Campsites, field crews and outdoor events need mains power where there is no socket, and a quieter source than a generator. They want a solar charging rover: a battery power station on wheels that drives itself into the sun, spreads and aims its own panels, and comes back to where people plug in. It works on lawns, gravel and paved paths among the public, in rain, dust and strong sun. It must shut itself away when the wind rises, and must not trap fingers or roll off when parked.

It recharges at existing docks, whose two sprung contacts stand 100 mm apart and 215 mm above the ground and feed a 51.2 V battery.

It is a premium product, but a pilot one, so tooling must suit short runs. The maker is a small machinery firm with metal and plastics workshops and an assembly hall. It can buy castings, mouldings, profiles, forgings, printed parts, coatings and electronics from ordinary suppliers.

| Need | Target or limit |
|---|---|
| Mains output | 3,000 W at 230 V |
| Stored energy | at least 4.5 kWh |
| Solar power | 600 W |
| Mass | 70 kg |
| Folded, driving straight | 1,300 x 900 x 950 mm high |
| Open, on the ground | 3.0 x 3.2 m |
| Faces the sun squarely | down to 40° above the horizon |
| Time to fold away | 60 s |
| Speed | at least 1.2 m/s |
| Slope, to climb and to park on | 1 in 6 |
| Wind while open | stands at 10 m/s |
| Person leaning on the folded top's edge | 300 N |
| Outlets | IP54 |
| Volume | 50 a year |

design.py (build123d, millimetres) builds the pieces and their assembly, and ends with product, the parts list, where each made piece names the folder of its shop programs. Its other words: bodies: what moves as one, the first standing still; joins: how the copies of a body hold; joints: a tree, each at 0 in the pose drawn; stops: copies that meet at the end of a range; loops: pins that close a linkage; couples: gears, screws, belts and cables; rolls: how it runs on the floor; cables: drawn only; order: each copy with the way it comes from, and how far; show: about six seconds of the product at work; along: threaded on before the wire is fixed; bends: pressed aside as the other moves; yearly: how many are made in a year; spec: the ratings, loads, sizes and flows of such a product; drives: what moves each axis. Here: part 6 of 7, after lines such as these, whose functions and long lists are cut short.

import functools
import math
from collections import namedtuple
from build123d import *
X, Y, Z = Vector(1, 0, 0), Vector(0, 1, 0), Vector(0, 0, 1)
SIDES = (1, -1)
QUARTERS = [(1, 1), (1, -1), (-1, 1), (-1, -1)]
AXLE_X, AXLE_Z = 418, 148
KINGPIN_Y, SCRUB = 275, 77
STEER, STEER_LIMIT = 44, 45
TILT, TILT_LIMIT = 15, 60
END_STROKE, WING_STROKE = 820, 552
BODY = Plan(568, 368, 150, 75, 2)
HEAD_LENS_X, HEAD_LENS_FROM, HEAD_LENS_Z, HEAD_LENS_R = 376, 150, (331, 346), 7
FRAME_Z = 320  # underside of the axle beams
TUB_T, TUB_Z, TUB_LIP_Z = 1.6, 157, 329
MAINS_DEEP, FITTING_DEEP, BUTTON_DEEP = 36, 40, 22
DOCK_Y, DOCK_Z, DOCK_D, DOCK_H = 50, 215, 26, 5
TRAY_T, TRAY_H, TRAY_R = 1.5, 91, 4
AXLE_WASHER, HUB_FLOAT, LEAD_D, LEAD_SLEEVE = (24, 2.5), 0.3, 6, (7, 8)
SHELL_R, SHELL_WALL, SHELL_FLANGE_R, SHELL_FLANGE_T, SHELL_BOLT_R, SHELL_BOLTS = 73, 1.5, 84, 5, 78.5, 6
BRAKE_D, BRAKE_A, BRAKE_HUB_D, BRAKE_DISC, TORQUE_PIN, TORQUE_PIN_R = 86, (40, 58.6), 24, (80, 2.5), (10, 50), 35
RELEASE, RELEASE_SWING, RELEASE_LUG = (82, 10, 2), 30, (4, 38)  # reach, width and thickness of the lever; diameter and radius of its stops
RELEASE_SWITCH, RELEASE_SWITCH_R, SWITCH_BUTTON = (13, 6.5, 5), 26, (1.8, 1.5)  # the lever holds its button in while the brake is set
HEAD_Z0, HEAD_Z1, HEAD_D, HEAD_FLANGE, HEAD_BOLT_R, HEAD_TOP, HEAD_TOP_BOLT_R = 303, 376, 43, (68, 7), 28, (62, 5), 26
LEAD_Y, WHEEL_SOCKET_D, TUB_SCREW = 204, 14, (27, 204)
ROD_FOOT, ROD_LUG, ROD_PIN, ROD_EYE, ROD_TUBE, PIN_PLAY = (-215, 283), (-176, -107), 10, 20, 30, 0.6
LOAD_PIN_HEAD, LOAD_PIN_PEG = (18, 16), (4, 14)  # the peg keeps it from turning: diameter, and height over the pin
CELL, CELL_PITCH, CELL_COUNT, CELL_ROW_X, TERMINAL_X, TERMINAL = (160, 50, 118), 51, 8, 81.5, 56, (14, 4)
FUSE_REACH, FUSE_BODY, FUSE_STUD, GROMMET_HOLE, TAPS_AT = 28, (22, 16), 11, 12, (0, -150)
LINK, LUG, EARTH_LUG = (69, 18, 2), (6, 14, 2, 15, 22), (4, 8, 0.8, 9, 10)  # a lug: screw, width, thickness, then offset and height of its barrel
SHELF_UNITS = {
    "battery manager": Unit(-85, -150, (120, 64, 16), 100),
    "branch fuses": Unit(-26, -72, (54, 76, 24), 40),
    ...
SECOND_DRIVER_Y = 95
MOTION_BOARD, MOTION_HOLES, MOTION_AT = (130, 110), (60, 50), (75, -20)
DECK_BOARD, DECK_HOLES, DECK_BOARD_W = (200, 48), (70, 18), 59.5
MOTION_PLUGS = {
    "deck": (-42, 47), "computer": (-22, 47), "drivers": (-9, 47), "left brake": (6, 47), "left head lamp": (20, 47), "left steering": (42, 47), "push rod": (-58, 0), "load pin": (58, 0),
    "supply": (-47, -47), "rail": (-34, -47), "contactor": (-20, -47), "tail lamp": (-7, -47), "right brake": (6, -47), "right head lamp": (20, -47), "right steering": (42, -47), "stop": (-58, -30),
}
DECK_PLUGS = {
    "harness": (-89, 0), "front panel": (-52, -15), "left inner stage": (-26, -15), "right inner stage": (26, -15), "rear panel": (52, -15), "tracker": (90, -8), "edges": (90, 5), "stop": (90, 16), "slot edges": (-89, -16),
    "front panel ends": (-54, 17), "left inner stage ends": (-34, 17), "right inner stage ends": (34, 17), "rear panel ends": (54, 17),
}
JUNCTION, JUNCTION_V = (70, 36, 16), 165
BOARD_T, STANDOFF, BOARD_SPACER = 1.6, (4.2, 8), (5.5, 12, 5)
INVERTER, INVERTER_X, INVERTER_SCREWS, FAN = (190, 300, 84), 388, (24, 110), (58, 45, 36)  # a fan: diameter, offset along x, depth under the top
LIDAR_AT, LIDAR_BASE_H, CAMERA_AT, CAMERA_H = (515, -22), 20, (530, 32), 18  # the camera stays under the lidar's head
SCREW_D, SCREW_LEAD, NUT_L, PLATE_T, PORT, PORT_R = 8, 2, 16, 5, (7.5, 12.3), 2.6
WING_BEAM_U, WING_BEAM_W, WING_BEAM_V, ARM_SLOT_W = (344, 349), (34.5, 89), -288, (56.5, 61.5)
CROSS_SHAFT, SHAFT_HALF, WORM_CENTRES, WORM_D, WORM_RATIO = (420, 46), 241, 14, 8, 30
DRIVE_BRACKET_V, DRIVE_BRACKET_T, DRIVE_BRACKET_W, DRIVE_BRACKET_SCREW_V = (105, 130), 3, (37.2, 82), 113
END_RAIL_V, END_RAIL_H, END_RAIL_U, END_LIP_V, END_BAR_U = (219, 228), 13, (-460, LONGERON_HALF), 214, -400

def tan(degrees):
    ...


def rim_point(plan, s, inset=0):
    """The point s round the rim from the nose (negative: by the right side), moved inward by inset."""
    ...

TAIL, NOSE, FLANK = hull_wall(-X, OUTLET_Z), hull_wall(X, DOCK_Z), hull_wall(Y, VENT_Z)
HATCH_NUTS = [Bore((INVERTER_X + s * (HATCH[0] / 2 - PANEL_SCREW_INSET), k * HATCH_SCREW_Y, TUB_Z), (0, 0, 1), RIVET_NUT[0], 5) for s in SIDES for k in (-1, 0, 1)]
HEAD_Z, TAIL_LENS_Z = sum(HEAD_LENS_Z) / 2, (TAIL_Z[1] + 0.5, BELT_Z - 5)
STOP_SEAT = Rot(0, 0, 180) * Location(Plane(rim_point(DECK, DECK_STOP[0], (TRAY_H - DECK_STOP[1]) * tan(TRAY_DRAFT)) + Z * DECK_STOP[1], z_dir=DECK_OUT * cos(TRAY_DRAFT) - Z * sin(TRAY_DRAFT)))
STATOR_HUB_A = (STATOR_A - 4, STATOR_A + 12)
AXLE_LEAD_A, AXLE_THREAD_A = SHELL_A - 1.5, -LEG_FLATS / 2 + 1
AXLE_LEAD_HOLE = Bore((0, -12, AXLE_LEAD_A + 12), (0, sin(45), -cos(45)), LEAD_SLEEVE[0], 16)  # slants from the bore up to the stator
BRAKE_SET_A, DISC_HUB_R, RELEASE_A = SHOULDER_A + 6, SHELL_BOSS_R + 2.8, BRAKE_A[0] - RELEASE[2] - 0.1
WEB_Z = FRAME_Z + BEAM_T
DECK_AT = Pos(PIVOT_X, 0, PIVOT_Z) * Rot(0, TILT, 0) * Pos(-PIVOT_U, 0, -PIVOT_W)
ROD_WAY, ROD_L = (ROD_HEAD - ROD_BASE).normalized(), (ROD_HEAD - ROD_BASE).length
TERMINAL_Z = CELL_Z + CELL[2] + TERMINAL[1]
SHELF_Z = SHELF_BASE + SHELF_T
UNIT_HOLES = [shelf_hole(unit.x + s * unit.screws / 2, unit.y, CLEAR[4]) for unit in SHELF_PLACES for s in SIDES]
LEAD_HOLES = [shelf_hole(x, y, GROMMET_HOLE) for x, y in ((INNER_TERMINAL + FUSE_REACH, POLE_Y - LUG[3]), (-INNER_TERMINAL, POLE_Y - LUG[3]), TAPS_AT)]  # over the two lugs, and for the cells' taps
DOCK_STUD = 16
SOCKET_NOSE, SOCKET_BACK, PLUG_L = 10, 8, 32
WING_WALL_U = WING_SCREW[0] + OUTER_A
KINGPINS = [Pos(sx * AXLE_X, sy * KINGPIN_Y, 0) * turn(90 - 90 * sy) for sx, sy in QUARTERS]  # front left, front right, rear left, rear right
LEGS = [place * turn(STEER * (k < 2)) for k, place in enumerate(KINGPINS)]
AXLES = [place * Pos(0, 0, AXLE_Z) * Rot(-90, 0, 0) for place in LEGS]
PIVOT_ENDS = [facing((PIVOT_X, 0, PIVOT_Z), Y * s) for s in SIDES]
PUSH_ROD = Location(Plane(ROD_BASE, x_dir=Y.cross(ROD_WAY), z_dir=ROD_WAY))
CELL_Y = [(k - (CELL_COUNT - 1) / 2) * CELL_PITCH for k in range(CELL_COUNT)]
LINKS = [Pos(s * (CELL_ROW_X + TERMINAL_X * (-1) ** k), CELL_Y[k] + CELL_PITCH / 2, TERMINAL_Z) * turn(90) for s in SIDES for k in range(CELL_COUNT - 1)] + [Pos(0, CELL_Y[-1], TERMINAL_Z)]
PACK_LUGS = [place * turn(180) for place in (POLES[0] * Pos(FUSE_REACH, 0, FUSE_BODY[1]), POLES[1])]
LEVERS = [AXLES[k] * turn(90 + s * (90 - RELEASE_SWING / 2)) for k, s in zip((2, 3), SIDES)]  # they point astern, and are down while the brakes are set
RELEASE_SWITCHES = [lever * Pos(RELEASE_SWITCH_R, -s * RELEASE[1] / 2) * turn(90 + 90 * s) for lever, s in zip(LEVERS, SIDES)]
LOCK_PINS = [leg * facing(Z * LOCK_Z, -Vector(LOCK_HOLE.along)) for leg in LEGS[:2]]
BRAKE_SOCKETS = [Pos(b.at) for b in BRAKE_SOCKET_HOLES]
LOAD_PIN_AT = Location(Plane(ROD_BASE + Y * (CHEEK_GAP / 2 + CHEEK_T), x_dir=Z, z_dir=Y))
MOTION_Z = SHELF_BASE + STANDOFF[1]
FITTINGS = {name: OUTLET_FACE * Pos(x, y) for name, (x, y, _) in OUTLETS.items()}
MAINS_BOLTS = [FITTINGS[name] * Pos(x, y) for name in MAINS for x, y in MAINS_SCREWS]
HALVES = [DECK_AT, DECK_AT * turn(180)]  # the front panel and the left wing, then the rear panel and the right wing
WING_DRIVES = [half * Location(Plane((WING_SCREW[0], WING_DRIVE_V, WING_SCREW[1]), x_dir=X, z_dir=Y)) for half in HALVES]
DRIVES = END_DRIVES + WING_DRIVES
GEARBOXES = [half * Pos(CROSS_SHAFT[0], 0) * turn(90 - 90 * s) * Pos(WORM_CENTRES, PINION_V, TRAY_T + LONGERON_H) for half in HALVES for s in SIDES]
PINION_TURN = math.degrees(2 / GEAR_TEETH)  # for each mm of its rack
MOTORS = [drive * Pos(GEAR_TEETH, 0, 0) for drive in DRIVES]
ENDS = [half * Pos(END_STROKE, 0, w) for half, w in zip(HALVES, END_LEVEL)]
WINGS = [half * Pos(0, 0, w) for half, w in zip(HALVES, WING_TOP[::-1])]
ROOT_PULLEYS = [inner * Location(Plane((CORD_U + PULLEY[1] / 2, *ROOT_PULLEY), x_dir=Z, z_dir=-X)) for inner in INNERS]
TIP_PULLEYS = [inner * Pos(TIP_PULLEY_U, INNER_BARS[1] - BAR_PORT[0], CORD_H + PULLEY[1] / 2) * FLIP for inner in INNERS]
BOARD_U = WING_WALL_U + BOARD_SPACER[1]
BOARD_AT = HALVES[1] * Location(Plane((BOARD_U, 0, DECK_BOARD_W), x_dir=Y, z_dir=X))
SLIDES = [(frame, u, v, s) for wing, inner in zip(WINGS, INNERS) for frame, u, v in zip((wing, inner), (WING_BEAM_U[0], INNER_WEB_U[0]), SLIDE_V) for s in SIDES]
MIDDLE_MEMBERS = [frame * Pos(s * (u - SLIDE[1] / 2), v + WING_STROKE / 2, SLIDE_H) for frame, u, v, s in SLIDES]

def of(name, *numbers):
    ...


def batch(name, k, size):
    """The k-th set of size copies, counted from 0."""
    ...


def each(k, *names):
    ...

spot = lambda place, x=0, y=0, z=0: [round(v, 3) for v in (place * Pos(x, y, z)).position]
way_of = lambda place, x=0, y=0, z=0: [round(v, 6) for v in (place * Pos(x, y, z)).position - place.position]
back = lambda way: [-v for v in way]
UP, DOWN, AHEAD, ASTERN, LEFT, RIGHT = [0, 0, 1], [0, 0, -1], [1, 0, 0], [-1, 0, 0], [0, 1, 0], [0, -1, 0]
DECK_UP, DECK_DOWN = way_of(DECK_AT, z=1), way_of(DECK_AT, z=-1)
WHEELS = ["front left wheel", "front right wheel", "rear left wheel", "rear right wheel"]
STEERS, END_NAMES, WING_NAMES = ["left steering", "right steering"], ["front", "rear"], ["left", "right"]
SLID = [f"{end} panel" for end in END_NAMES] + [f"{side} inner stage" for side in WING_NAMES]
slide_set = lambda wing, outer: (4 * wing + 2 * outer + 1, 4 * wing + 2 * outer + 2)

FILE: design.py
slide_screw_set = lambda numbers, moving: [name for k in numbers for name in batch("Slide screw", k - 1 + len(SLIDES) * moving, 3)]
members = lambda kind, wing, outer: of(f"Slide {kind} member", *slide_set(wing, outer)) + slide_screw_set(slide_set(wing, outer), kind == "moving")
on_axle = lambda k: each(k, "Axle", "Stator", "Shoulder washer", "Axle washer", "Axle nut", "Axle gland", "Lead sleeve") + batch("Hub bearing inner ring", k, 2)
SHAFTS = of("Cross shaft", 1, 2) + of("Wing lead screw", 1, 2)  # what the four slide motors turn
LONGERONS, SIDE_PLATES, DRIVE_BRACKETS = ["Left longeron-1", "Right longeron-1"], ["Left side plate-1", "Right side plate-1"], ["Front drive bracket-1", "Rear drive bracket-1"]
PINIONS = [f"{end} panel {side} pinion" for end, sides in zip(END_NAMES, (WING_NAMES, WING_NAMES[::-1])) for side in sides]
RELEASES = [f"{side} brake release" for side in WING_NAMES]
stage_bars = lambda k, outer: each(k + 2 * outer, "Wing bar") + each(k, "Anchor bar" if outer else "Cord bar")
ARM_PLATES, DRIVE_ARMS = each(0, "Arm plate", "Right arm plate"), [["Drive shim-1", "Upper drive arm-1"], ["Lower drive arm-1"]]
BODIES = {"base": []}
for k, name in enumerate(STEERS):
    BODIES[name] = each(k, "Kingpin", "Kingpin circlip", "Lock pin", "Encoder stem", "Encoder magnet", "Tolerance ring", "Steering shaft") + batch("Kingpin bearing inner ring", k, 2) + on_axle(k)
for k, name in enumerate(WHEELS):
    BODIES[name] = each(k, "Motor shell", "Magnet ring", "Side cover", "Hub seal", "Tyre", "Tyre core", "Wheel cover", "Trim ring") + batch("Hub bearing outer ring", k, 2) + batch("Rim half", k, 2) + batch("Side cover screw", k, SHELL_BOLTS) + batch("Rim screw", k, SHELL_BOLTS) + (each(k - 2, "Brake disc") if k > 1 else [])
for k, name in enumerate(RELEASES):
    BODIES[name] = each(k, "Brake lever")
BODIES["push rod case"], BODIES["push rod"] = ["Push rod case-1"], ["Push rod-1"]

BODIES["deck"] = [
    *each(0, "Pivot pin", "Lug pin", "Arm web", "Tray", "Harness socket", "Harness plug", "Solar socket", "Solar plug", "Front wiper", "Rear wiper", "Cord post"), *SIDE_PLATES, *ARM_PLATES,
    *each(0, "Deck board", "Junction box", "Light tracker", "Tracker seal", "Fixed laminate", "Lid", "Lid seal"), *LONGERONS, *DRIVE_BRACKETS,
    "Pin clip-2", "Stop button-2", *batch("Wide washer", 2, 4), *batch("Board screw", 1, 4), *members("fixed", 0, 0), *members("fixed", 1, 0),
    *[copy for count, names in (
        (2, ("Arm tube", "Rod lug", "Pivot cap", "Pivot screw", "Wing beam", "Tracker screw", "Cord post screw", "Left lid post", "Right lid post")),
        (2, ("Safety edge", "Slot edge", "Slot wiper", "Rim bead", "Motor plate", "Tail plate", "Shaft bearing outer ring")),
        (4, ("Arm screw", "Tray screw", "Beam screw", "Slide motor", "Side plate screw", "Board spacer", "Lid screw")),
        (4, ("Screw bearing outer ring", "Drive bracket screw", "Gearbox case", "Pinion bush", "Contact plunger", "Contact seal")),
        (8, ("Motor screw", "Reed switch", "Plate screw", "Gearbox screw")),
    ) for name in names for copy in batch(name, 0, count)],
]
for k, name in enumerate(SLID):
    BODIES[f"{name} shaft"] = [SHAFTS[k], f"Gear-{k + 1}", *(each(k, "Shaft bearing inner ring") + batch("Worm", k, 2) if k < 2 else batch("Screw bearing inner ring", k - 2, 2))]
    BODIES[f"{name} rotor"] = [f"Slide motor shaft-{k + 1}", f"Gear-{k + 5}"]
for k, name in enumerate(PINIONS):
    BODIES[name] = each(k, "Pinion", "Gearbox shaft")
for k, end in enumerate(END_NAMES):
    BODIES[f"{end} panel"] = [
        *each(k, "Left end rail", "Right end rail", "End bar", "End laminate", "End cap", "Runner magnet", "Stop screw", "Contact pad"),
        *[copy for name in ("Runner", "Runner screw", "End bar screw", "Cap screw") for copy in batch(name, k, 2)],
    ]
for k, side in enumerate(WING_NAMES):
    BODIES[f"{side} inner stage"] = [
        *each(k, "Driven inner rail", "Plain inner rail", "Inner laminate", "Wing nut", "Pulley hub", "Cord keeper", "Pulley spacer", "Root pulley screw", "Tip pulley screw"), *stage_bars(k, 0),
        *each(k + 2, "Pulley hub", "Cord keeper", "Contact pad"), *DRIVE_ARMS[k], *batch("Drive arm screw", k, 4), *batch("Bar screw", k, 4), *members("moving", k, 0), *members("fixed", k, 1),
        *each(k + 4, "Contact plunger", "Contact seal"), *each(k, "Contact mount", "Stage wiper", "Stage stop", "Stage stop screw"), *batch("Inner rail cap", k, 2),
    ]
    BODIES[f"{side} outer stage"] = [
        *each(k, "Driven outer rail", "Plain outer rail", "Outer laminate", "Cord spring", "Spring nut", "Spring screw", "Cord link"), *stage_bars(k, 1), f"Contact pad-{k + 5}", *each(k + 2, "Stage stop", "Stage stop screw"),
        *batch("Cord bobbin", k, 3), *batch("Cord screw", k, 3), *batch("Bar screw", k + 2, 4), *batch("Outer rail cap", k, 2), *members("moving", k, 1),
    ]
    BODIES[f"{side} root pulley"], BODIES[f"{side} tip pulley"] = each(k, "Pulley"), each(k + 2, "Pulley")
STAGES = [(f"{side} {stage} stage", on) for side in WING_NAMES for stage, on in (("inner", "deck"), ("outer", f"{side} inner stage"))]
for k in range(len(SLIDES)):
    BODIES[f"slide middle {k + 1}"] = each(k, "Slide middle member")


def joint(name, kind, on, place, axis, moves=None, **more):
    return {"name": name, "type": kind, "on": on, "moves": moves or name, "at": spot(place), "axis": axis, **more}


JOINTS = [
    *[joint(name, "hinge", "base", KINGPINS[k] * Pos(0, 0, WEB_Z), UP, range=[-STEER_LIMIT - STEER, STEER_LIMIT - STEER]) for k, name in enumerate(STEERS)],
    *[joint(name, "hinge", STEERS[k] if k < 2 else "base", AXLES[k] * Pos(0, 0, SCRUB), way_of(AXLES[k], z=QUARTERS[k][1])) for k, name in enumerate(WHEELS)],
    *[joint(name, "hinge", "base", LEVERS[k] * Pos(0, 0, RELEASE_A), LEFT, range=[0, RELEASE_SWING], holds_by=each(k, "Brake lever", "Brake magnet")) for k, name in enumerate(RELEASES)],
    joint("tilt", "hinge", "base", PIVOT_ENDS[0], RIGHT, "deck", range=[0, TILT + TILT_LIMIT], after={"rear panel": -END_STROKE}),  # the rear panel is drawn in before the deck stands up
    joint("push rod case", "hinge", "base", PUSH_ROD, RIGHT),
    joint("push rod", "slide", "push rod case", PUSH_ROD * Pos(0, 0, ROD_L / 2), list(ROD_WAY)),
    *[joint(f"{end} panel", "slide", "deck", ENDS[k] * Pos(END_BAR_U, 0, 0), way_of(ENDS[k], x=1), range=[-END_STROKE, 0]) for k, end in enumerate(END_NAMES)],
    *[joint(name, "slide", on, SLIDES[2 * k][0], way_of(SLIDES[2 * k][0], y=1), range=[-WING_STROKE, 0]) for k, (name, on) in enumerate(STAGES)],
    *[joint(f"slide middle {k + 1}", "slide", STAGES[k // 2][1], place, way_of(place, y=1)) for k, place in enumerate(MIDDLE_MEMBERS)],
    *[joint(f"{name} {part}", "hinge", "deck", place, way_of(place, z=1)) for k, name in enumerate(SLID) for part, place in (("shaft", DRIVES[k]), ("rotor", MOTORS[k]))],
    *[joint(name, "hinge", "deck", place, DECK_UP) for name, place in zip(PINIONS, GEARBOXES)],
    *[joint(f"{side} {end} pulley", "hinge", f"{side} inner stage", places[k], way_of(places[k], z=1)) for k, side in enumerate(WING_NAMES) for end, places in (("root", ROOT_PULLEYS), ("tip", TIP_PULLEYS))],
]
COUPLES = [
    # Both pinions of an end panel hang on its cross shaft, and so drive both its edges in step
    *[{"follows": name, "drive": SLID[k // 2], "ratio": SIDES[k % 2] * PINION_TURN, "between": each(k, "Pinion", "Runner")} for k, name in enumerate(PINIONS)],
    *[{"follows": f"{name} shaft", "drive": PINIONS[2 * k], "ratio": WORM_RATIO, "between": each(2 * k, "Worm", "Gearbox shaft"), "unit": True} for k, name in enumerate(SLID[:2])],
    *[{"follows": f"{name} shaft", "drive": name, "ratio": -360 / SCREW_LEAD, "between": each(k, "Wing lead screw", "Wing nut"), "unit": True} for k, name in enumerate(SLID[2:])],
    *[{"follows": f"{name} rotor", "drive": f"{name} shaft", "ratio": -1, "between": of("Gear", k + 5, k + 1)} for k, name in enumerate(SLID)],
    *[{"follows": f"{side} outer stage", "drive": f"{side} inner stage", "ratio": 1, "cable": True} for side in WING_NAMES],
    *[{"follows": f"slide middle {k + 1}", "drive": STAGES[k // 2][0], "ratio": 0.5, "between": each(k, "Slide middle member", "Slide moving member"), "unit": True} for k in range(len(SLIDES))],
]
MOTORS_AT_WORK = [
    *[{"joint": name, "by": each(k, "Stator", "Magnet ring"), "rated": 7, "peak": 15, "speed": 540, "brake": k > 1} for k, name in enumerate(WHEELS)],
    *[{"joint": name, "by": each(k, "Steering motor", "Steering shaft"), "rated": 10, "peak": 16, "speed": 40, "brake": True} for k, name in enumerate(STEERS)],  # the tolerance ring sets the peak
    {"joint": "tilt", "by": ["Push rod case-1", "Push rod-1"], "rated": 117, "peak": 187, "speed": 3, "brake": True},  # 1500 N on a lever of 78 to 125
    *[{"joint": name, "by": each(k, "Slide motor", "Slide motor shaft"), "rated": 200, "peak": 300, "speed": 28 if k < 2 else 23, "brake": True} for k, name in enumerate(SLID)],
]
STOPS = [
    *[{"joint": name, "at": at, "between": pair} for k, name in enumerate(SLID[:2]) for at, pair in ((0, [f"Stop screw-{k + 1}", DRIVE_BRACKETS[k]]), (-END_STROKE, [f"End cap-{k + 1}", LONGERONS[k]]))],
    *[{"joint": name, "at": at, "between": each(k, "Wing nut", stop)} for k, name in enumerate(SLID[2:]) for at, stop in ((0, "Motor plate"), (-WING_STROKE, "Tail plate"))],
    *[{"joint": f"{side} outer stage", "at": 0, "between": of("Stage stop", k + 3, k + 1)} for k, side in enumerate(WING_NAMES)],
    *[{"joint": name, "at": at, "between": each(k, "Brake lever", "Brake magnet")} for k, name in enumerate(RELEASES) for at in (0, RELEASE_SWING)],
]

# Joins. All welds are TIG. The glue is retaining compound in round seats, silicone under cells and laminates, MS polymer on polycarbonate and
# rubber, and else a toughened acrylic. Screws in tapped metal take threadlocker; the motors' side covers are set on sealant; bearing journals are k5.
joined = lambda how, *pairs: [[a, b, how] for a, b in pairs]
CLINCHED = {"Axle beam-1": batch("Clinch nut", 0, 6), "Axle beam-2": of("Clinch nut", 7, 8, 9, 10), "Pylon cheek-1": ["Clinch nut-11"], "Pylon cheek-2": ["Clinch nut-12"]}
HATCH_RIVETS = of("Rivet nut", *range(9, 9 + len(HATCH_NUTS)))
ON_PANEL = [*of("Push button", 1, 2), *of("Sonar", 1, 2), *each(0, "Car socket", "USB socket", "Display", "Stop button")]
BANDS = ["Left band-1", "Right band-1"]
JOINS = [
    *joined("weld", *[(f"Frame rail-{r}", f"{other}-{k}") for r in (1, 2) for other in ("Axle beam", "Frame cross tube") for k in (1, 2)]),
    *joined("weld", *[(f"Pylon cheek-{k}", other) for k in (1, 2) for other in ("Axle beam-2", "Frame cross tube-2", "Pylon web-1", "Pylon wall-1", "Pivot tube-1")]),
    *joined("weld", *[(wall, other) for wall in ("Pylon web-1", "Pylon wall-1") for other in ("Axle beam-2", "Pivot tube-1")]),
    *joined("weld", *[(side, tube) for side in ARM_PLATES for tube in of("Arm tube", 1, 2)], *[(lug, "Arm tube-1") for lug in of("Rod lug", 1, 2)]),
    *joined("weld", *[("Arm web-1", other) for other in (*ARM_PLATES, "Arm tube-1")]),
    *joined("press", *[(bush, "Pivot tube-1") for bush in of("Pivot bush", 1, 2)], *[(post, "Shelf-1") for post in batch("Standoff", 0, 4)], ("Earth stud-1", "Axle beam-1")),
    *joined("press", *[(clinch, host) for host, clinches in CLINCHED.items() for clinch in clinches]),
    *joined("crimp", *zip(batch("Rivet nut", 0, 4), of("Frame rail", 1, 2, 1, 2)), *[(rivet, "Tub-1") for rivet in batch("Rivet nut", 1, 4) + HATCH_RIVETS]),
    *joined("weld", *[(side, "Battery case-1") for side in of("Case side", 1, 2)]),
    *joined("glue", *[(cell, host) for cell in batch("Cell", 0, 2 * CELL_COUNT) for host in ("Cell bed-1", "Row spacer-1")], ("Cell bed-1", "Battery case-1")),
    *joined("glue", *zip(batch("Row plate", 0, 4), of("Cell", 1, CELL_COUNT, CELL_COUNT + 1, 2 * CELL_COUNT))),
    *joined("tie", *[(strap, end) for row in (0, 1) for strap in batch("Row strap", row, 2) for end in batch("Row plate", row, 2)], *[(strap, "Battery case-1") for strap in of("Tie strap", 1, 2)]),
    *joined("glue", *[(f"Cell pad-{k + 1}", f"Cell-{k + 1 + k // (CELL_COUNT - 1)}") for k in range(2 * CELL_COUNT - 2)]),
    *joined("glue", *[(pad, host) for pad, cell in zip(batch("Cover pad", 0, 4), of("Cell", 7, 2, 15, 10)) for host in (cell, "Terminal cover-1")]),
    *joined("snap", *[(part, "Outlet panel-1") for part in ON_PANEL], ("Stop button-2", "Tray-1")),
    *joined("snap", *[pair for name in ("Harness", "Solar") for pair in ((f"{name} socket-1", "Tray-1"), each(0, f"{name} plug", f"{name} socket"))]),
    *joined("snap", *[pair for k in (0, 1) for pair in ((f"Brake socket-{k + 1}", "Tub-1"), each(k, "Brake plug", "Brake socket"))]),
    *joined("snap", *[pair for k in range(4) for pair in ((f"Wheel socket-{k + 1}", f"Axle beam-{k // 2 + 1}"), each(k, "Wheel plug", "Wheel socket"))]),
    *joined("snap", *[(ring, "Shelf-1") for ring in batch("Shelf grommet", 0, len(LEAD_HOLES))], *[each(k, "Kingpin circlip", "Kingpin") for k in (0, 1)]),
    *joined("glue", *[(band, other) for band in BANDS for other in ("Band tape-1", "Visor-1", "Tail mask-1", *of("Visor rim", 1, 2), *of("Band strap", 1, 2))], ("Band tape-1", "Tub-1"), ("Band strap-2", "Tail mask-1")),
    *joined("glue", *[(part, band) for k, band in enumerate(BANDS) for part in each(k, "Belt ledge", "Belt trim") + batch("Band post", k, 2) + batch("Skirt pad", k, 2)], *[("Cover gasket-1", ledge) for ledge in of("Belt ledge", 1, 2)]),
    *joined("glue", *[(part, "Visor-1") for part in of("Head lens", 1, 2) + of("Head LED strip", 1, 2)], ("Tail lens-1", "Tail mask-1"), ("Tail LED strip-1", "Tail mask-1")),
    *joined("glue", *[(part, "Top cover-1") for part in each(0, "Left cover post", "Right cover post")], ("Boot seal-1", "Collar-1"), ("Slot flap-1", "Shroud-1")),
    *joined("glue", *[(part, "Pylon cover-1") for part in each(0, "Collar", "Joint strip") + each(1, "Left cover post", "Right cover post")]),
    *joined("glue", ("Outlet gasket-1", "Outlet panel-1"), ("Hatch gasket-1", "Hatch-1"), *[pair for k in (0, 1) for pair in ((f"Air duct-{k + 1}", "Tub-1"), each(k, "Duct seal", "Air duct"))]),
    *joined("press", *[each(k, "Air filter", "Air duct") for k in (0, 1)]),
    *joined("glue", ("Slot edge-1", SIDE_PLATES[0]), ("Slot edge-2", "Tray-1"), ("Slot wiper-1", "Tray-1"), ("Slot wiper-2", SIDE_PLATES[1])),
    *joined("glue", *[(part, "Lid-1") for part in of("Left lid post", 1, 2) + of("Right lid post", 1, 2) + ["Tracker seal-1"]]),
    *joined("glue", *[(part, "Tray-1") for part in each(0, "Front wiper", "Rear wiper", "Lid seal") + of("Safety edge", 1, 2) + of("Rim bead", 1, 2)], *zip(of("Rim bead", 1, 2), SIDE_PLATES)),
    *joined("glue", *[(f"Tyre-{k + 1}", rim) for k in range(4) for rim in batch("Rim half", k, 2)]),
    *joined("press", *[(ring, f"{holder}-{k + 1}") for k in (0, 1) for kind, holder in (("inner", "Kingpin"), ("outer", "Steering head")) for ring in batch(f"Kingpin bearing {kind} ring", k, 2)]),
    *joined("press", *[pair for k in range(4) for pair in (each(k, "Stator", "Axle"), each(k, "Hub seal", "Side cover"), each(k, "Axle gland", "Axle"), *[(ring, f"Axle-{k + 1}") for ring in batch("Hub bearing inner ring", k, 2)], *zip(batch("Hub bearing outer ring", k, 2), each(k, "Side cover", "Motor shell")))]),
    *joined("glue", *[each(k, *pair) for k in range(4) for pair in (("Magnet ring", "Motor shell"), ("Trim ring", "Wheel cover"), ("Lead sleeve", "Axle"))]),
    *joined("press", *[each(k, "Torque pin", "Brake magnet") for k in (0, 1)]),
    *joined("snap", *[each(k, "Wheel cover", "Motor shell") for k in range(4)]),
    *joined("press", *[each(k, *pair) for k in (0, 1) for pair in (("Lock pin", "Kingpin"), ("Tolerance ring", "Kingpin"), ("Steering shaft", "Tolerance ring"))]),
    *joined("glue", *[each(k, *pair) for k in (0, 1) for pair in (("Encoder stem", "Kingpin"), ("Encoder magnet", "Encoder stem"))]),
    *joined("glue", *[pair for k in range(4) for pair in ((f"Gear-{k + 1}", SHAFTS[k]), (f"Gear-{k + 5}", f"Slide motor shaft-{k + 1}"))]),
    *joined("glue", *[(part, SHAFTS[k]) for k in (0, 1) for part in each(k, "Shaft bearing inner ring") + batch("Worm", k, 2)]),
    *joined("press", *zip(of("Shaft bearing outer ring", 1, 2), DRIVE_BRACKETS), *zip(of("Pinion bush", 1, 2, 4, 3), 2 * LONGERONS), *zip(of("Runner magnet", 1, 2), of("Runner", 1, 3))),
    *joined("press", *[pair for k in (0, 1) for pair in ((f"Screw bearing inner ring-{2 * k + 1}", SHAFTS[k + 2]), *zip(batch("Screw bearing outer ring", k, 2), each(k, "Motor plate", "Tail plate")))]),
    *joined("glue", *[(switch, host) for k, host in enumerate(LONGERONS + of("Wing beam", 1, 2)) for switch in batch("Reed switch", k, 2)]),
    *joined("glue", *zip(batch("Contact pad", 0, 6), of("End bar", 1, 2) + of("Driven inner rail", 1, 2) + of("Driven outer rail", 1, 2))),
    *joined("glue", *zip(batch("Contact plunger", 0, 6), DRIVE_BRACKETS + SIDE_PLATES + of("Contact mount", 1, 2)), *[each(k, "Contact mount", "Driven inner rail") for k in (0, 1)]),
    *joined("linked", *[each(k, other, "Cord spring") for k in (0, 1) for other in ("Spring screw", "Cord link")]),
    *joined("glue", *[pair for k in (0, 1) for stage in ("inner", "outer") for pair in zip(batch(f"{stage.title()} rail cap", k, 2), each(k, f"Driven {stage} rail", f"Plain {stage} rail"))]),
    *joined("glue", *[each(k, "Stage wiper", "Cord bar") for k in (0, 1)]),
    *joined("glue", ("Junction box-1", "Wing beam-2"), *[("Fixed laminate-1", side) for side in SIDE_PLATES]),
    *joined("glue", *[each(k, "End laminate", part) for k in (0, 1) for part in ("Left end rail", "Right end rail", "End bar", "End cap")]),
    *joined("glue", *[(f"{stage.title()} laminate-{k + 1}", part) for k in (0, 1) for outer, stage in enumerate(("inner", "outer")) for part in each(k, f"Driven {stage} rail", f"Plain {stage} rail") + stage_bars(k, outer)]),
]


# Order of assembly
def put(copies, *moves):
    """moves: the way that it comes from and how far, once or several times from its place outward."""
    step = {"put": [copies] if isinstance(copies, str) else list(copies)}
    if len(moves) > 2:
        return {**step, "path": [[round(v * travel, 3) for v in way] for way, travel in zip(moves[::2], moves[1::2])]}
    return {**step, "from": moves[0], "travel": (*moves, 30)[1]} if moves else step


def built(name, steps, *moves):
    """A group that is built aside, and then brought."""
    return [{"group": name, "steps": steps}, put(f"@{name}", *moves)]


def bearing(kind, k, way, travel):
    return put(each(k, f"{kind} bearing inner ring", f"{kind} bearing outer ring"), way, travel)


def wheel_steps(k):
    out, inward = way_of(AXLES[k], z=1), way_of(AXLES[k], z=-1)
    rims, this = batch("Rim half", k, 2), lambda name: f"{name}-{k + 1}"
    return [
        *built(WHEELS[k], [
            put(this("Axle")), put(this("Lead sleeve"), back(way_of(AXLES[k], *AXLE_LEAD_HOLE.along)), 16), put(this("Stator"), out, 45), bearing("Hub", 2 * k, inward, 110), bearing("Hub", 2 * k + 1, out, 15),
            *built(f"rotor {k + 1}", [put(this("Motor shell")), put(this("Magnet ring"), inward, 35)], out, 50),  # shell and side cover go on warm
            *built(f"side cover {k + 1}", [put(this("Side cover")), put(this("Hub seal"), inward, 10)], inward, 110),
            put(batch("Side cover screw", k, SHELL_BOLTS), inward, 12),
            *([put(each(k - 2, "Brake magnet", "Brake disc", "Brake lever", "Release switch"), inward, 100), put(f"Brake set screw-{k - 1}", way_of(AXLES[k], x=1), 12), put(f"Torque pin-{k - 1}", inward, 20)] if k > 1 else []),
            put(this("Shoulder washer"), inward, 48), put(this("Axle gland"), inward, 12),
            put(rims[0], out, 100), put(each(k, "Tyre", "Tyre core"), out, 115), put(rims[1], out, 60), put(batch("Rim screw", k, SHELL_BOLTS), out, 65),
            *built(f"wheel cover {k + 1}", [put(this("Wheel cover")), put(this("Trim ring"), out, 10)], out, 45),
        ], out, 46, DOWN, 330),
        put(this("Axle washer"), inward, 22), put(this("Axle nut"), inward, 20), put([this("Wheel plug"), *([f"Brake plug-{k - 1}"] if k > 1 else [])], DOWN, 16),
    ]


def in_place(how, *copies):
    return {"put": list(copies), "in_place": how}


def row_steps(row):
    (first, *cells), (near, far) = batch("Cell", row, CELL_COUNT), batch("Row plate", row, 2)
    stack = [first, *[copy for pair in zip(batch("Cell pad", row, CELL_COUNT - 1), cells) for copy in pair], far]
    return [put(near), *[put(copy, LEFT, 10) for copy in stack], in_place("wound", *batch("Row strap", row, 2))]


def motor_steps(k):
    on = way_of(DRIVES[k], z=1)
    return [put(each(k, "Slide motor", "Slide motor shaft"), back(on), 14), put(batch("Motor screw", k, 2), on, 12), put(f"Gear-{k + 1}", on, 8 if k > 1 else 380), put(f"Gear-{k + 5}", on, 8)]


def longeron_steps(k):
    return [put(LONGERONS[k]), put(of("Pinion bush", *((1, 4), (2, 3))[k]), DECK_UP, 10), put(batch("Reed switch", k, 2), way_of(HALVES[k], y=1), 10)]


def wing_drive_steps(k):
    on, plates = way_of(WING_DRIVES[k], z=1), each(k, "Motor plate", "Tail plate")
    screw_set = [put(each(k, "Wing lead screw", "Wing nut")), *[put(part, DECK_UP, 10) for part in DRIVE_ARMS[k]], put(batch("Drive arm screw", k, 4)[:2], DECK_UP, 14)]
    return [
        put(f"Wing beam-{k + 1}"), *built(f"{SLID[k + 2]} screw set", screw_set, on, 590),
        *[step for end, way in enumerate((on, back(on))) for step in (
            *built(f"{plates[end]} with bearing", [put(plates[end]), bearing("Screw", 2 * k + end, back(way), 8)], way, 70),
            put(batch("Plate screw", 2 * k + end, 2), way, 16))],
        put(batch("Reed switch", k + 2, 2), way_of(WING_DRIVES[k], x=1), 10),
    ]


def end_panel_steps(k):
    out, side, this = way_of(ENDS[k], x=1), way_of(ENDS[k], y=1), lambda name: f"{name}-{k + 1}"
    ways = (side, back(side))
    both = lambda name, ways, *move: [put(copy, way, *move) for copy, way in zip(batch(name, k, 2), ways)]
    return [
        *built(SLID[k], [
            put(this("End bar")), put(this("End laminate"), DECK_UP, 10), put(this("Left end rail"), side, 15), put(this("Right end rail"), back(side), 15), *both("End bar screw", ways, 16),
            put(batch("Runner", k, 2), back(out), 930), *both("Runner screw", ways[::-1], 20, DECK_UP, 20), put(this("Runner magnet"), side, 6), put(this("End cap"), out, 60), put(batch("Cap screw", k, 2), out, 45),
        ], out, 170),
        put(this("Stop screw"), DECK_UP, 90), put(this("Contact pad"), DECK_UP, 90), *both("Pinion", ways, 6.5, DECK_UP, 100),
        *built(f"{SLID[k]} drive", [
            put(DRIVE_BRACKETS[k]), bearing("Shaft", k, side, 8), put(SHAFTS[k], side, 380), *motor_steps(k), put(each(k, "Contact plunger", "Contact seal"), side, 10),
            *[put(each(2 * k + end, "Gearbox case", "Gearbox shaft", "Worm"), way, 16) for end, way in enumerate(ways)],
        ], DECK_UP, 100),
        put(batch("Gearbox screw", k, 4), DECK_UP, 70), put(batch("Drive bracket screw", k, 2), out, 12),
    ]


def wing_steps(k):
    out, side = way_of(WINGS[k], y=1), way_of(WINGS[k], x=1)
    ways = (side, back(side))

    def frame(outer, stage):
        screws = batch("Bar screw", k + 2 * outer, 4)
        return [
            put(f"{stage.title()} laminate-{k + 1}"), put(stage_bars(k, outer), DECK_DOWN, 10),
            *[put(f"{kind} {stage} rail-{k + 1}", way, 15) for kind, way in zip(("Driven", "Plain"), ways)],
            put(screws[:2], ways[0], 75), put(screws[2:], ways[1], 75), put(batch(f"{stage.title()} rail cap", k, 2), out, 10),
            *[put(copy, DECK_UP if outer else DECK_DOWN, 14) for copy in each(k + 2 * outer, "Stage stop", "Stage stop screw")],
        ]

    slide = lambda number, way, travel: put([f"Slide {kind} member-{number}" for kind in ("fixed", "middle", "moving")], way, travel)
    screws = lambda outer, moving: [put(slide_screw_set([number], moving), way if moving else back(way), 30) for number, way in zip(slide_set(k, outer), ways)]
    return [
        *built(f"{WING_NAMES[k]} wing", [
            *frame(0, "inner"),
            put([f"Cord keeper-{k + 3}", f"Contact mount-{k + 1}"], DECK_DOWN, 10), put(each(k + 4, "Contact plunger", "Contact seal"), DECK_DOWN, 14),
            put(each(k + 2, "Pulley hub", "Pulley"), DECK_DOWN, 10), put(f"Tip pulley screw-{k + 1}", DECK_DOWN, 16), put(f"Stage wiper-{k + 1}", out, 10),
            *[slide(number, DECK_DOWN, 30) for number in slide_set(k, 1)], *screws(1, False),
            *built(f"{WING_NAMES[k]} outer stage", [
                *frame(1, "outer"), put([f"Contact pad-{k + 5}", f"Spring nut-{k + 1}"], DECK_UP, 10),
                *built(f"{WING_NAMES[k]} tensioner", [put(f"Cord spring-{k + 1}"), in_place("opened", f"Cord link-{k + 1}")], DECK_UP, 10),
                put(batch("Cord bobbin", k, 3), DECK_UP, 10), put(batch("Cord screw", k, 3) + each(k, "Spring screw"), DECK_UP, 14),
            ], DECK_DOWN, 30), *screws(1, True),
            *[slide(number, way, 30) for number, way in zip(slide_set(k, 0), ways)], *screws(0, True),
        ], out, 620),
        *screws(0, False),
        put(batch("Drive arm screw", k, 4)[2:], DECK_UP if k else DECK_DOWN, 80),
        *[put(copies, back(side), 28, back(out), 40, DECK_UP, 60) for copies in (each(k, "Pulley spacer"), each(k, "Cord keeper"), each(k, "Pulley hub", "Pulley"), each(k, "Root pulley screw"))],
        put(f"Contact pad-{k + 3}", back(out), 30, DECK_UP, 60), put(each(k, "Slot edge", "Slot wiper"), out, 10),
    ]


TAIL_OUT, NOSE_OUT = list(TAIL.z_dir), list(NOSE.z_dir)
DECK_STEPS = [
    put(of("Arm tube", 1, 2)), put(ARM_PLATES, DECK_DOWN, 40), put("Arm web-1", DECK_DOWN, 140), put(of("Rod lug", 1, 2), DECK_DOWN, 40),
    put("Tray-1", DECK_UP, 30), put(["Harness socket-1", "Solar socket-1", *of("Safety edge", 1, 2)], DECK_DOWN, 14), put("Stop button-2", way_of(DECK_AT * STOP_SEAT, z=1), 45),
    *[put(lip, way_of(half, x=-1), 20) for lip, half in zip(("Front wiper-1", "Rear wiper-1"), HALVES)],
    *built("deck frame", [
        *built("left longeron", longeron_steps(0)), *built("right longeron", longeron_steps(1), DECK_UP, 50),
        *[step for k in (0, 1) for step in (*built(f"{WING_NAMES[k]} wing drive", wing_drive_steps(k), DECK_UP, 60), put(batch("Beam screw", k, 2), DECK_UP, 12), *motor_steps(k + 2))],
        put("Cord post-1", LEFT, 15), put(of("Cord post screw", 1, 2), LEFT, 10),
        *[step for k, way in enumerate((LEFT, RIGHT)) for step in built(f"{WING_NAMES[k]} side plate", [put(SIDE_PLATES[k]), put(each(k + 2, "Contact plunger", "Contact seal"), back(way), 30)], way, 40)],
        put(batch("Side plate screw", 0, 4), DECK_UP, 10), put(batch("Board spacer", 0, 4), way_of(BOARD_AT, z=1), 10),
        put(["Deck board-1", "Junction box-1"], way_of(BOARD_AT, z=1), 30), put(batch("Board screw", 1, 4), way_of(BOARD_AT, z=1), 10),
        put("Light tracker-1", DECK_UP, 10), put(of("Tracker screw", 1, 2), DECK_UP, 14),
    ], DECK_UP, 100),
    put(batch("Wide washer", 2, 4), DECK_DOWN, 10), put(batch("Arm screw", 0, 4) + batch("Tray screw", 0, 4), DECK_DOWN, 36), in_place("poured", *of("Rim bead", 1, 2)),
    *end_panel_steps(0), *end_panel_steps(1), *wing_steps(1), *wing_steps(0),
    put(["Fixed laminate-1", "Lid seal-1"], DECK_UP, 30),
    *built("lid", [put("Lid-1"), put(of("Left lid post", 1, 2) + of("Right lid post", 1, 2) + ["Tracker seal-1"], DECK_DOWN, 30)], DECK_UP, 110),
    put(batch("Lid screw", 0, 4), DECK_DOWN, 18),
]
ORDER = [
    put(of("Frame cross tube", 1, 2)), put("Frame rail-1", LEFT), put("Frame rail-2", RIGHT),
    *built("front beam", [put("Axle beam-1"), put(batch("Clinch nut", 0, 4), UP, 10), put(of("Clinch nut", 5, 6), ASTERN, 10), put("Earth stud-1", DOWN, 14)], DOWN, 40),
    *built("rear beam", [put("Axle beam-2"), put(CLINCHED["Axle beam-2"], UP, 10)], DOWN, 40),
    *built("pylon", [
        put("Pylon web-1"), put("Pylon wall-1", AHEAD, 20), *[step for k, way in ((1, LEFT), (2, RIGHT)) for step in built(f"cheek {k}", [put(f"Pylon cheek-{k}"), put(CLINCHED[f"Pylon cheek-{k}"], back(way), 10)], way)],
        put("Pivot tube-1", LEFT, 100),
    ], UP, 100),
    put(batch("Rivet nut", 0, 4), UP, 14),
    *built("battery", [
        put("Battery case-1"), put("Case side-1", LEFT, 10), put("Case side-2", RIGHT, 10), put("Cell bed-1", UP, 200),
        *[step for row in (0, 1) for step in built(f"row {row + 1}", row_steps(row), UP, 200)], put("Row spacer-1", UP, 100), in_place("wound", *of("Tie strap", 1, 2)),
        put(batch("Cell link", 0, len(LINKS)) + ["Main fuse-1", "Pack lug-2"], UP, 80), put(batch("Terminal washer", 0, 4 * CELL_COUNT), UP, 80), put(batch("Terminal screw", 0, 4 * CELL_COUNT), UP, 80),
        put(batch("Cover pad", 0, 4), UP, 80), put("Terminal cover-1", UP, 80), put("Pack lug-1", UP, 60), put("Fuse nut-1", UP, 60),
    ], UP, 200),
    put(batch("Case bolt", 0, 4), DOWN, 36), put(batch("Case nut", 0, 4), UP, 14),
    put(["Push rod case-1", "Push rod-1"], list(ROD_WAY), 360), put("Load pin-1", LEFT, 60), put("Pin clip-1", DOWN, 16),
    *built("shelf", [
        put("Shelf-1"), put(batch("Standoff", 0, 4) + batch("Shelf grommet", 0, len(LEAD_HOLES)), DOWN, 12),
        put(each(0, "Battery manager", "Fuse block", "Contactor", "Solar charger", "Converter", "Computer", "Motion board") + of("Wheel driver", 1, 2), UP, 30),
        put(batch("Unit screw", 0, len(UNIT_HOLES)), DOWN, 12), put(batch("Board screw", 0, 4), UP, 10),
    ], UP, 30),
    put(batch("Shelf screw", 0, 4), UP, 14),
    put(batch("Wheel socket", 0, 4), DOWN, 14), put("Earth lug-1", UP, 40), put("Earth nut-1", UP, 40),
    *built("sensors", [put("Sensor bracket-1"), put(["Lidar-1", "Camera-1"], UP), put(batch("Sensor screw", 0, 4), DOWN, 10)], AHEAD, 30), put(of("Bracket screw", 1, 2), AHEAD, 10),
    *[step for k in (0, 1) for step in built(f"{STEERS[k]} head", [put(f"Steering head-{k + 1}"), bearing("Kingpin", 2 * k, DOWN, 12), bearing("Kingpin", 2 * k + 1, UP, 18)], UP, 60)],
    put(of("Leg socket", 1, 2), UP, 60), put(batch("Head screw", 0, 16), DOWN, 12),
    *built("tub", [
        put("Tub-1"), put(HATCH_RIVETS + of("Brake socket", 1, 2), DOWN, 14), put(batch("Rivet nut", 1, 4), TAIL_OUT, 14),
        *[step for k, way in enumerate((RIGHT, LEFT)) for step in built(f"air duct {k + 1}", [put(f"Air duct-{k + 1}"), put(f"Duct seal-{k + 1}", way, 10), put(f"Air filter-{k + 1}", DOWN, 80)], UP, 180)],
        *built("outlets", [
            put("Outlet panel-1"), put("Outlet gasket-1", back(TAIL_OUT), 10), put(ON_PANEL + of("Mains socket", 1, 2), TAIL_OUT, 45),
            put(batch("Mains screw", 0, len(MAINS_BOLTS)), TAIL_OUT, 16), put(batch("Mains nut", 0, len(MAINS_BOLTS)), back(TAIL_OUT), 40),
        ], TAIL_OUT, 50),
        put(batch("Outlet screw", 0, 4), TAIL_OUT, 14), put(of("Dock contact", 1, 2), NOSE_OUT, 20), put(of("Dock nut", 1, 2), back(NOSE_OUT), 18),
    ], DOWN, 200),
    put(batch("Wide washer", 0, 8), DOWN, 10), put(batch("Tub screw", 0, 8), DOWN, 12),
    put("Inverter-1", DOWN, 170), put(batch("Inverter screw", 0, 4), UP, 45),
    *built("hatch", [put("Hatch-1"), put("Hatch gasket-1", UP, 10)], DOWN, 10), put(batch("Hatch screw", 0, len(HATCH_NUTS)), DOWN, 14),
    put(of("Kingpin", 1, 2) + of("Rear leg", 1, 2), DOWN, 80), put(of("Kingpin circlip", 1, 2), UP, 10),
    *[step for k in (0, 1) for step in (put(f"Leg bolt-{k + 1}", way_of(LEGS[k + 2], y=1), 44), put(f"Leg nut-{k + 1}", way_of(LEGS[k + 2], y=-1), 14))],
    *[step for k in (0, 1) for step in (
        put(f"Lock pin-{k + 1}", way_of(LOCK_PINS[k], z=1), 50), *built(f"encoder stem {k + 1}", [put(f"Encoder stem-{k + 1}"), put(f"Encoder magnet-{k + 1}", UP, 10)], UP, 30),
        put(f"Tolerance ring-{k + 1}", UP, 55), put(each(k, "Steering motor", "Steering shaft"), UP, 55),
    )],
    put(batch("Steering screw", 0, 8), UP, 40),
    put(batch("Band post", 0, 4), UP, 20), put(batch("Band screw", 0, 4), DOWN, 18), in_place("wound", "Band tape-1"),
    *[step for k, way in enumerate((LEFT, RIGHT)) for step in built(f"{WING_NAMES[k]} band", [put(BANDS[k]), put(batch("Skirt pad", k, 2), back(way), 10), put(f"Belt trim-{k + 1}", UP, 12)], way, 380)],
    *built("visor", [put("Visor-1"), put(of("Head LED strip", 1, 2), ASTERN, 30)], UP, 110), *[put(rim, AHEAD, 220) for rim in of("Visor rim", 1, 2)], put(of("Head lens", 1, 2), AHEAD, 30),
    put("Band strap-1", ASTERN, 10), put("Band strap-2", AHEAD, 10),
    *built("tail mask", [put("Tail mask-1"), put("Tail LED strip-1", UP, 30)], UP, 60), put("Tail lens-1", UP, 30),
    put(of("Belt ledge", 1, 2), UP, 10), put("Cover gasket-1", UP, 200),
    *built("pylon cover", [
        put("Pylon cover-1"), put("Collar-1", UP), put("Boot seal-1", UP), put("Joint strip-1", AHEAD, 10), put(each(1, "Left cover post", "Right cover post"), DOWN),
    ], UP, 320),
    *built("top cover", [put("Top cover-1"), put(each(0, "Left cover post", "Right cover post"), DOWN)], AHEAD, 10, UP, 150),
    put(batch("Cover screw", 0, 4), DOWN, 18),
    put("Shroud-1", UP, 200), put("Slot flap-1", list(ROD_WAY), 70), *[put(each(k, "Shroud screw", "Pivot bush"), way, 50) for k, way in enumerate((LEFT, RIGHT))],
    *[step for k in range(4) for step in wheel_steps(k)],
    *built("deck", DECK_STEPS, UP, 150),
    put("Pivot pin-1", LEFT, 150), *[step for k, way in enumerate((LEFT, RIGHT)) for step in (put(f"Pivot cap-{k + 1}", way, 12), put(f"Pivot screw-{k + 1}", way, 24))],
    put("Lug pin-1", LEFT, 36), put("Pin clip-2", DOWN, 16), put(["Harness plug-1", "Solar plug-1"], DECK_DOWN, 12),
]

# Supply rails
#   51.2 V  pack, 16 cells, with its 100 A fuse on the pole, through the battery manager, whose main switch the power button works: inverter 65 A,
#           and the fuse block for contactor (40 A), converter (15 A), charger (15 A) and USB socket (3 A)
#   51.2 V  by the contactor's first pole: two wheel drivers, 30 A together at the most, to the four hub motors (3 x 1 mm2 and Hall sensors in one lead)
#   24 V    converter, 15 A, of which 13 A at the most are drawn, in 2.5 mm2 to the motion board. Each branch leaves by a fuse of its own there: computer 2 A
#           (it feeds lidar, camera, sonars and display 5 V), lamps 1 A, this board's logic with the load pin 0.5 A, and the deck board's logic with the stop loop 0.5 A.
#           That loop is both stop buttons and both brakes' release switches in series with the contactor's coil, so that nothing drives while a brake is released by hand
#   24 V    drive rail, by the contactor's second pole, 11.6 A: two steering bridges and the push rod's (short-proof, limited to 1.8 A each, sensor in the same lead), a 2 A fuse
#           for two brake outputs (0.4 A each), and a 5 A fuse for the deck board's four bridges (1.4 A each, with encoders). A stop cuts both poles, and the brakes fall in
#   12 V    converter, 10 A: the 12 V socket alone
#   36 V    seven laminates in four strings: left wing, right wing (140 W, 3.8 A each), end panels, fixed laminate. The six that slide dock on sealed spring pins.
#           Each string keeps its own pair of cores through the junction box and the eight-pole solar plug to its own 150 W channel of the charger
#   230 V   inverter, 13 A, off until the AC button is pressed, which also resets its earth-leakage trip: two mains sockets, whose earth is bonded
#           to the inverter's case and the frame's stud
# The deck board reads eight reed switches, the sun sensor, the two safety edges, which reverse the tilt, and the two slot edges, which reverse the wings. It measures each
# slide motor's current, and reverses a panel that needs 50 N more than on its last run. The load pin weighs the wind on the deck: from 5 m/s, two fifths of what tips
# the rover, the deck is levelled and only then stowed, lest a gust on a tilted end panel reverse it. As the deck tilts away from level, a load 250 N off that of its last run reverses it. CAN runs from the computer to the battery manager, the inverter, both boards and the wheel drivers.


def lead(d, colour, *runs, radii=()):
    """A cable through runs of (body, frame, corners); the corners are rounded to their radii, or else to 3.5 diameters."""
    corners = [(body, (frame * Pos(tuple(corner))).position) for body, frame, *points in runs for corner in points]
    legs = [b[1] - a[1] for a, b in zip(corners, corners[1:])]
    room = [leg.length / (1 if k in (0, len(legs) - 1) else 2) - 0.05 for k, leg in enumerate(legs)]
    through = [(*corners[0], legs[0])]
    for k, ((body, at), before, after) in enumerate(zip(corners[1:], legs, legs[1:])):
        reach = min((radii[k] if radii else 3.5 * d) * tan(before.get_angle(after) / 2), *room[k : k + 2])
        through += [(body, at - before.normalized() * reach, before), (body, at + after.normalized() * reach, after)] if reach > 0.05 else [(body, at, after)]
    through.append((*corners[-1], legs[-1]))
    return {"d": d, "finish": colour, "through": [[body, [round(v, 2) for v in at], [round(v, 4) for v in way.normalized()]] for body, at, way in through]}


RED, BLACK, GREY, ORANGE, EARTH, WIRE_ROPE = "red plastic", "black rubber", "grey plastic", "orange plastic", "#8fb324 plastic", "stainless steel"
in_base = lambda *points: ("base", Pos(), *points)
in_deck = lambda *points: ("deck", DECK_AT, *points)


def terminal(name, dx=0, dy=0, y=None):
    """A place on top of a unit on the shelf."""
    unit = SHELF_UNITS[name]
    return unit.x + dx, (unit.y if y is None else y) + dy, SHELF_Z + unit.size[2]

def plug(name):
    return MOTION_AT[0] + MOTION_PLUGS[name][0], MOTION_AT[1] + MOTION_PLUGS[name][1], MOTION_Z + BOARD_T


def over(start, z, *places):
    """Rises from start to z and runs level through the places."""
    return start, (*start[:2], z), *[(*place[:2], z) for place in places]


def jumper(d, colour, start, z, end, *via):
    return lead(d, colour, in_base(*over(start, z, *via, end), end))


def into_fitting(name, deep):
    return "base", FITTINGS[name], (0, 0, -deep - 50), (0, 0, 12 - deep)


def to_tail(d, start, z, y, name, deep):
    """Drops beside the pylon, and runs under the rear beam to the outlet panel."""
    return lead(d, BLACK, in_base(*over(start, z, (-DROP_X - 40, y)), (-DROP_X - 40, y, spot(FITTINGS[name])[2])), into_fitting(name, deep))


manager = lambda dx, dy: terminal("battery manager", dx, dy)
fuses = lambda dx, dy: terminal("branch fuses", dx, dy)
driver = lambda front, dx, dy: terminal("wheel driver", dx, dy, None if front else SECOND_DRIVER_Y)
converter = lambda dx, dy: terminal("converter", dx, dy)
computer = lambda dx, dy: terminal("computer", dx, dy)
lug_top = lambda k: spot(PACK_LUGS[k], 0, *LUG[3:])
INVERTER_BACK, DROP_X = INVERTER_X - INVERTER[0] / 2, 250  # cables drop between the cross tubes and the axle beams
TAIL_LEAD_Z, HULL_LANE = sum(TAIL_LENS_Z) / 2, (172, 200)
CABLES = [
    jumper(8, RED, lug_top(0), 420, manager(40, -24)),
    jumper(8, BLACK, lug_top(1), 404, manager(-10, 0)),
    *[lead(8, colour, in_base(*over(manager(dx, -24), 424, (0, lane), (150, lane), (DROP_X, y)), (DROP_X, y, 290), (INVERTER_BACK, y, 290)))
      for colour, dx, lane, y in ((RED, -20, -215, -110), (BLACK, -40, -228, -130))],
    lead(3, EARTH, in_base(*over((AXLE_X, EARTH_LUG[3], WEB_Z + EARTH_LUG[4]), 366, (INVERTER_BACK - 24, 20)), (INVERTER_BACK - 24, 20, 300), (INVERTER_BACK, 20, 300))),
    lead(3, GREY, in_base(*over(computer(30, 30), 416, (DROP_X, 40)), (DROP_X, 40, 300), (INVERTER_BACK, 40, 300))),
    lead(6, GREY, in_base((0, CELL_Y[-1] - LINK[1] / 2, TERMINAL_Z + 1), (*TAPS_AT, TERMINAL_Z + 1), *over(manager(45, 24), 396, TAPS_AT)[::-1])),  # cell taps and thermistors
    jumper(6, RED, manager(25, 24), 430, fuses(12, -30)),
    jumper(6, BLACK, manager(-25, 24), 414, fuses(-12, -30)),
    jumper(6, RED, fuses(20, -12), 444, terminal("contactor", -18)),
    *[jumper(5, BLACK, fuses(20, dy), 420, driver(front, -24, -16), (dy - 12, 40)) for front, dy in ((True, 8), (False, 24))],
    *[jumper(5, RED, terminal("contactor", 18, dy), 430, driver(front, 44, -16), (150, 40 - dy)) for front, dy in ((True, 10), (False, -10))],
    jumper(5, RED, fuses(-20, -8), 404, terminal("converter", 0, -26)),
    jumper(5, RED, fuses(-20, 16), 414, terminal("solar charger", -64, -30)),
    jumper(3, GREY, manager(5, 24), 398, terminal("computer", 44, -24)),
    jumper(5, RED, converter(32, -10), 404, plug("supply")),
    jumper(6, RED, terminal("contactor", -4, 14), 432, plug("rail")),  # out to the second pole and back
    jumper(4, GREY, terminal("computer", 44, 0), 398, plug("computer")),
    jumper(3, GREY, plug("drivers"), 392, driver(False, -44, -24)),
    jumper(3, GREY, driver(False, -44, 24), 390, driver(True, -44, -24)),
    jumper(3, BLACK, plug("contactor"), 418, terminal("contactor", 8, 16)),
    *[lead(7, ORANGE, in_base((INVERTER_BACK, s * 70, 255), (215, s * 70, 255), (215, s * 250, 296), (-215, s * 250, 296), (-215, s * 70, 255)), into_fitting(f"{side} mains", MAINS_DEEP)) for side, s in zip(WING_NAMES, SIDES)],
    to_tail(5, converter(-32, 10), 404, -36, "car", FITTING_DEEP),
    to_tail(4, fuses(-20, 30), 410, -56, "USB", FITTING_DEEP),
    to_tail(4, plug("stop"), 426, -46, "stop", FITTING_DEEP),
    to_tail(3, manager(-54, 24), 392, -100, "power", BUTTON_DEEP),
    *[to_tail(3, computer(-44, dy), 396, y, name, BUTTON_DEEP) for name, dy, y in (("display", 0, 36), ("AC", 10, 46), ("right sonar", 20, 56), ("left sonar", 30, 84))],
    *[lead(4, colour, in_base(*over(terminal("solar charger", 64, s * 12), 412, (DROP_X - 20, s * HULL_LANE[0])), *[(x, s * HULL_LANE[0], HULL_LANE[1]) for x in (DROP_X - 20, 495)]), ("base", Location(NOSE), (s * DOCK_Y, 0, -40), (s * DOCK_Y, 0, -DOCK_STUD)))
      for s, colour in zip(SIDES, (RED, BLACK))],
    lead(3, BLACK, in_base(*over(plug("load pin"), 408, (ROD_FOOT[0], 60)), (ROD_FOOT[0], 60, ROD_FOOT[1])), ("base", LOAD_PIN_AT, (0, 0, LOAD_PIN_HEAD[1]))),
    *[lead(3, BLACK, in_base(*over(terminal("computer", 44, dy), 408, (480, y)), (480, y, 338), (x - half, y, 338))) for (x, y), half, dy in ((LIDAR_AT, 19, 16), (CAMERA_AT, 10, 30))],
    *[lead(2.5, BLACK, in_base(*over(plug(f"{side} head lamp"), 400, (490, s * 140)), (490, s * 140, HEAD_Z), *[rim_point(BODY, s * (HEAD_LENS_FROM + 8), inset) + Z * HEAD_Z for inset in (30, 5)]))
      for side, s in zip(WING_NAMES, SIDES)],
    lead(2.5, BLACK, in_base(*over(plug("tail lamp"), TAIL_LEAD_Z, (-200, -100), *[tuple(-rim_point(BODY, 100, inset)) for inset in (60, 5)]))),
    *[jumper(4, BLACK, plug(name), 434, spot(KINGPINS[k], 12, -90, HEAD_Z1 + 36)) for k, name in enumerate(STEERS)],
    lead(4, BLACK, in_base(*over(plug("push rod"), 422, (-150, -40)), (-215, -40, 450)), ("push rod case", PUSH_ROD, (-37, 0, 166), (-37, 0, 136))),
]
for k, (sx, sy) in enumerate(QUARTERS):
    x, y, rear = sx * AXLE_X, sy * LEAD_Y, sx < 0
    into_hub = (0, -45, -58), (0, 0, -58), (0, 0, AXLE_LEAD_A), (0, AXLE_LEAD_A - STATOR_HUB_A[0], STATOR_HUB_A[0])
    CABLES += [
        lead(LEAD_D, BLACK, in_base(*over(driver(not rear, 44 * sx, 8 * sy + 8), 404 + 5 * k, (sx * 290, sy * 195)), (sx * 345, y, 364), (x, y, 364), (x, y, WEB_Z + SOCKET_BACK))),
        lead(LEAD_D, BLACK, in_base((x, y, FRAME_Z - PLUG_L), (x, y, 255)), (STEERS[k] if k < 2 else "base", AXLES[k], *into_hub)),
    ]
for k, (side, s) in enumerate(zip(WING_NAMES, SIDES)):
    axle, from_plug = AXLES[k + 2], lambda dx: ("base", BRAKE_SOCKETS[k], (dx, 0, -PLUG_L), (dx, 0, -90))
    CABLES += [
        jumper(4, BLACK, plug(f"{side} brake"), 428, spot(BRAKE_SOCKETS[k], z=TUB_T + SOCKET_BACK), (-290, s * 185)),
        lead(3, BLACK, from_plug(-1.2), ("base", axle, (22 * s, -28, -20), (22 * s, -28, BRAKE_A[0]))),
        lead(2, BLACK, from_plug(1.6), ("base", axle, (26 * s, -28, -20), (26 * s, -28, 26), (26 * s, 26, 26), (-20 * s, 26, 26)), ("base", RELEASE_SWITCHES[k], (0, 5, 26), (0, 5, BRAKE_A[0] - RELEASE_SWITCH[2]))),
    ]

LANE_U, OVER_W, RISER = -BOARD_U - 27, WING_BEAM_W[1] + 2, (398, 260, 66)  # the deck's leads gather behind the rear wing beam; those from the front lie in the left gutter
on_deck = lambda place, *at: tuple((DECK_AT.inverse() * place * Pos(*at)).position)


def deck_plug(name, aside=0):
    x, y = DECK_PLUGS[name]
    return (LANE_U, -x - aside, DECK_BOARD_W + y), (-BOARD_U - BOARD_T, -x - aside, DECK_BOARD_W + y)


def junction(dv, dw=0):
    return (LANE_U - 6, JUNCTION_V + dv, DECK_BOARD_W + dw), (-WING_WALL_U - JUNCTION[2], JUNCTION_V + dv, DECK_BOARD_W + dw)


def gutter(lane):
    """Down into the left gutter at the front, and up from it at the rear."""
    u, v, top, low = RISER[0] + 3.2 * (lane % 4), RISER[1] + 3.5 * (lane // 4), RISER[2] + 3.2 * (lane % 4), TRAY_T + 2 + 3.2 * (lane % 4)
    return (u, v, top), (u, v, low), (-u, v, low), (-u, v, top), (-u, JUNCTION_V + 55, top)


def over_bracket(lane):
    """From the right, over the rear drive's bracket."""
    return [(LANE_U + 3.2 * lane, -v, OVER_W) for v in (DRIVE_BRACKET_V[1] + 30, DRIVE_BRACKET_V[0])]


def to_board(d, name, *way):
    return lead(d, BLACK, in_deck(*way, *deck_plug(name)))
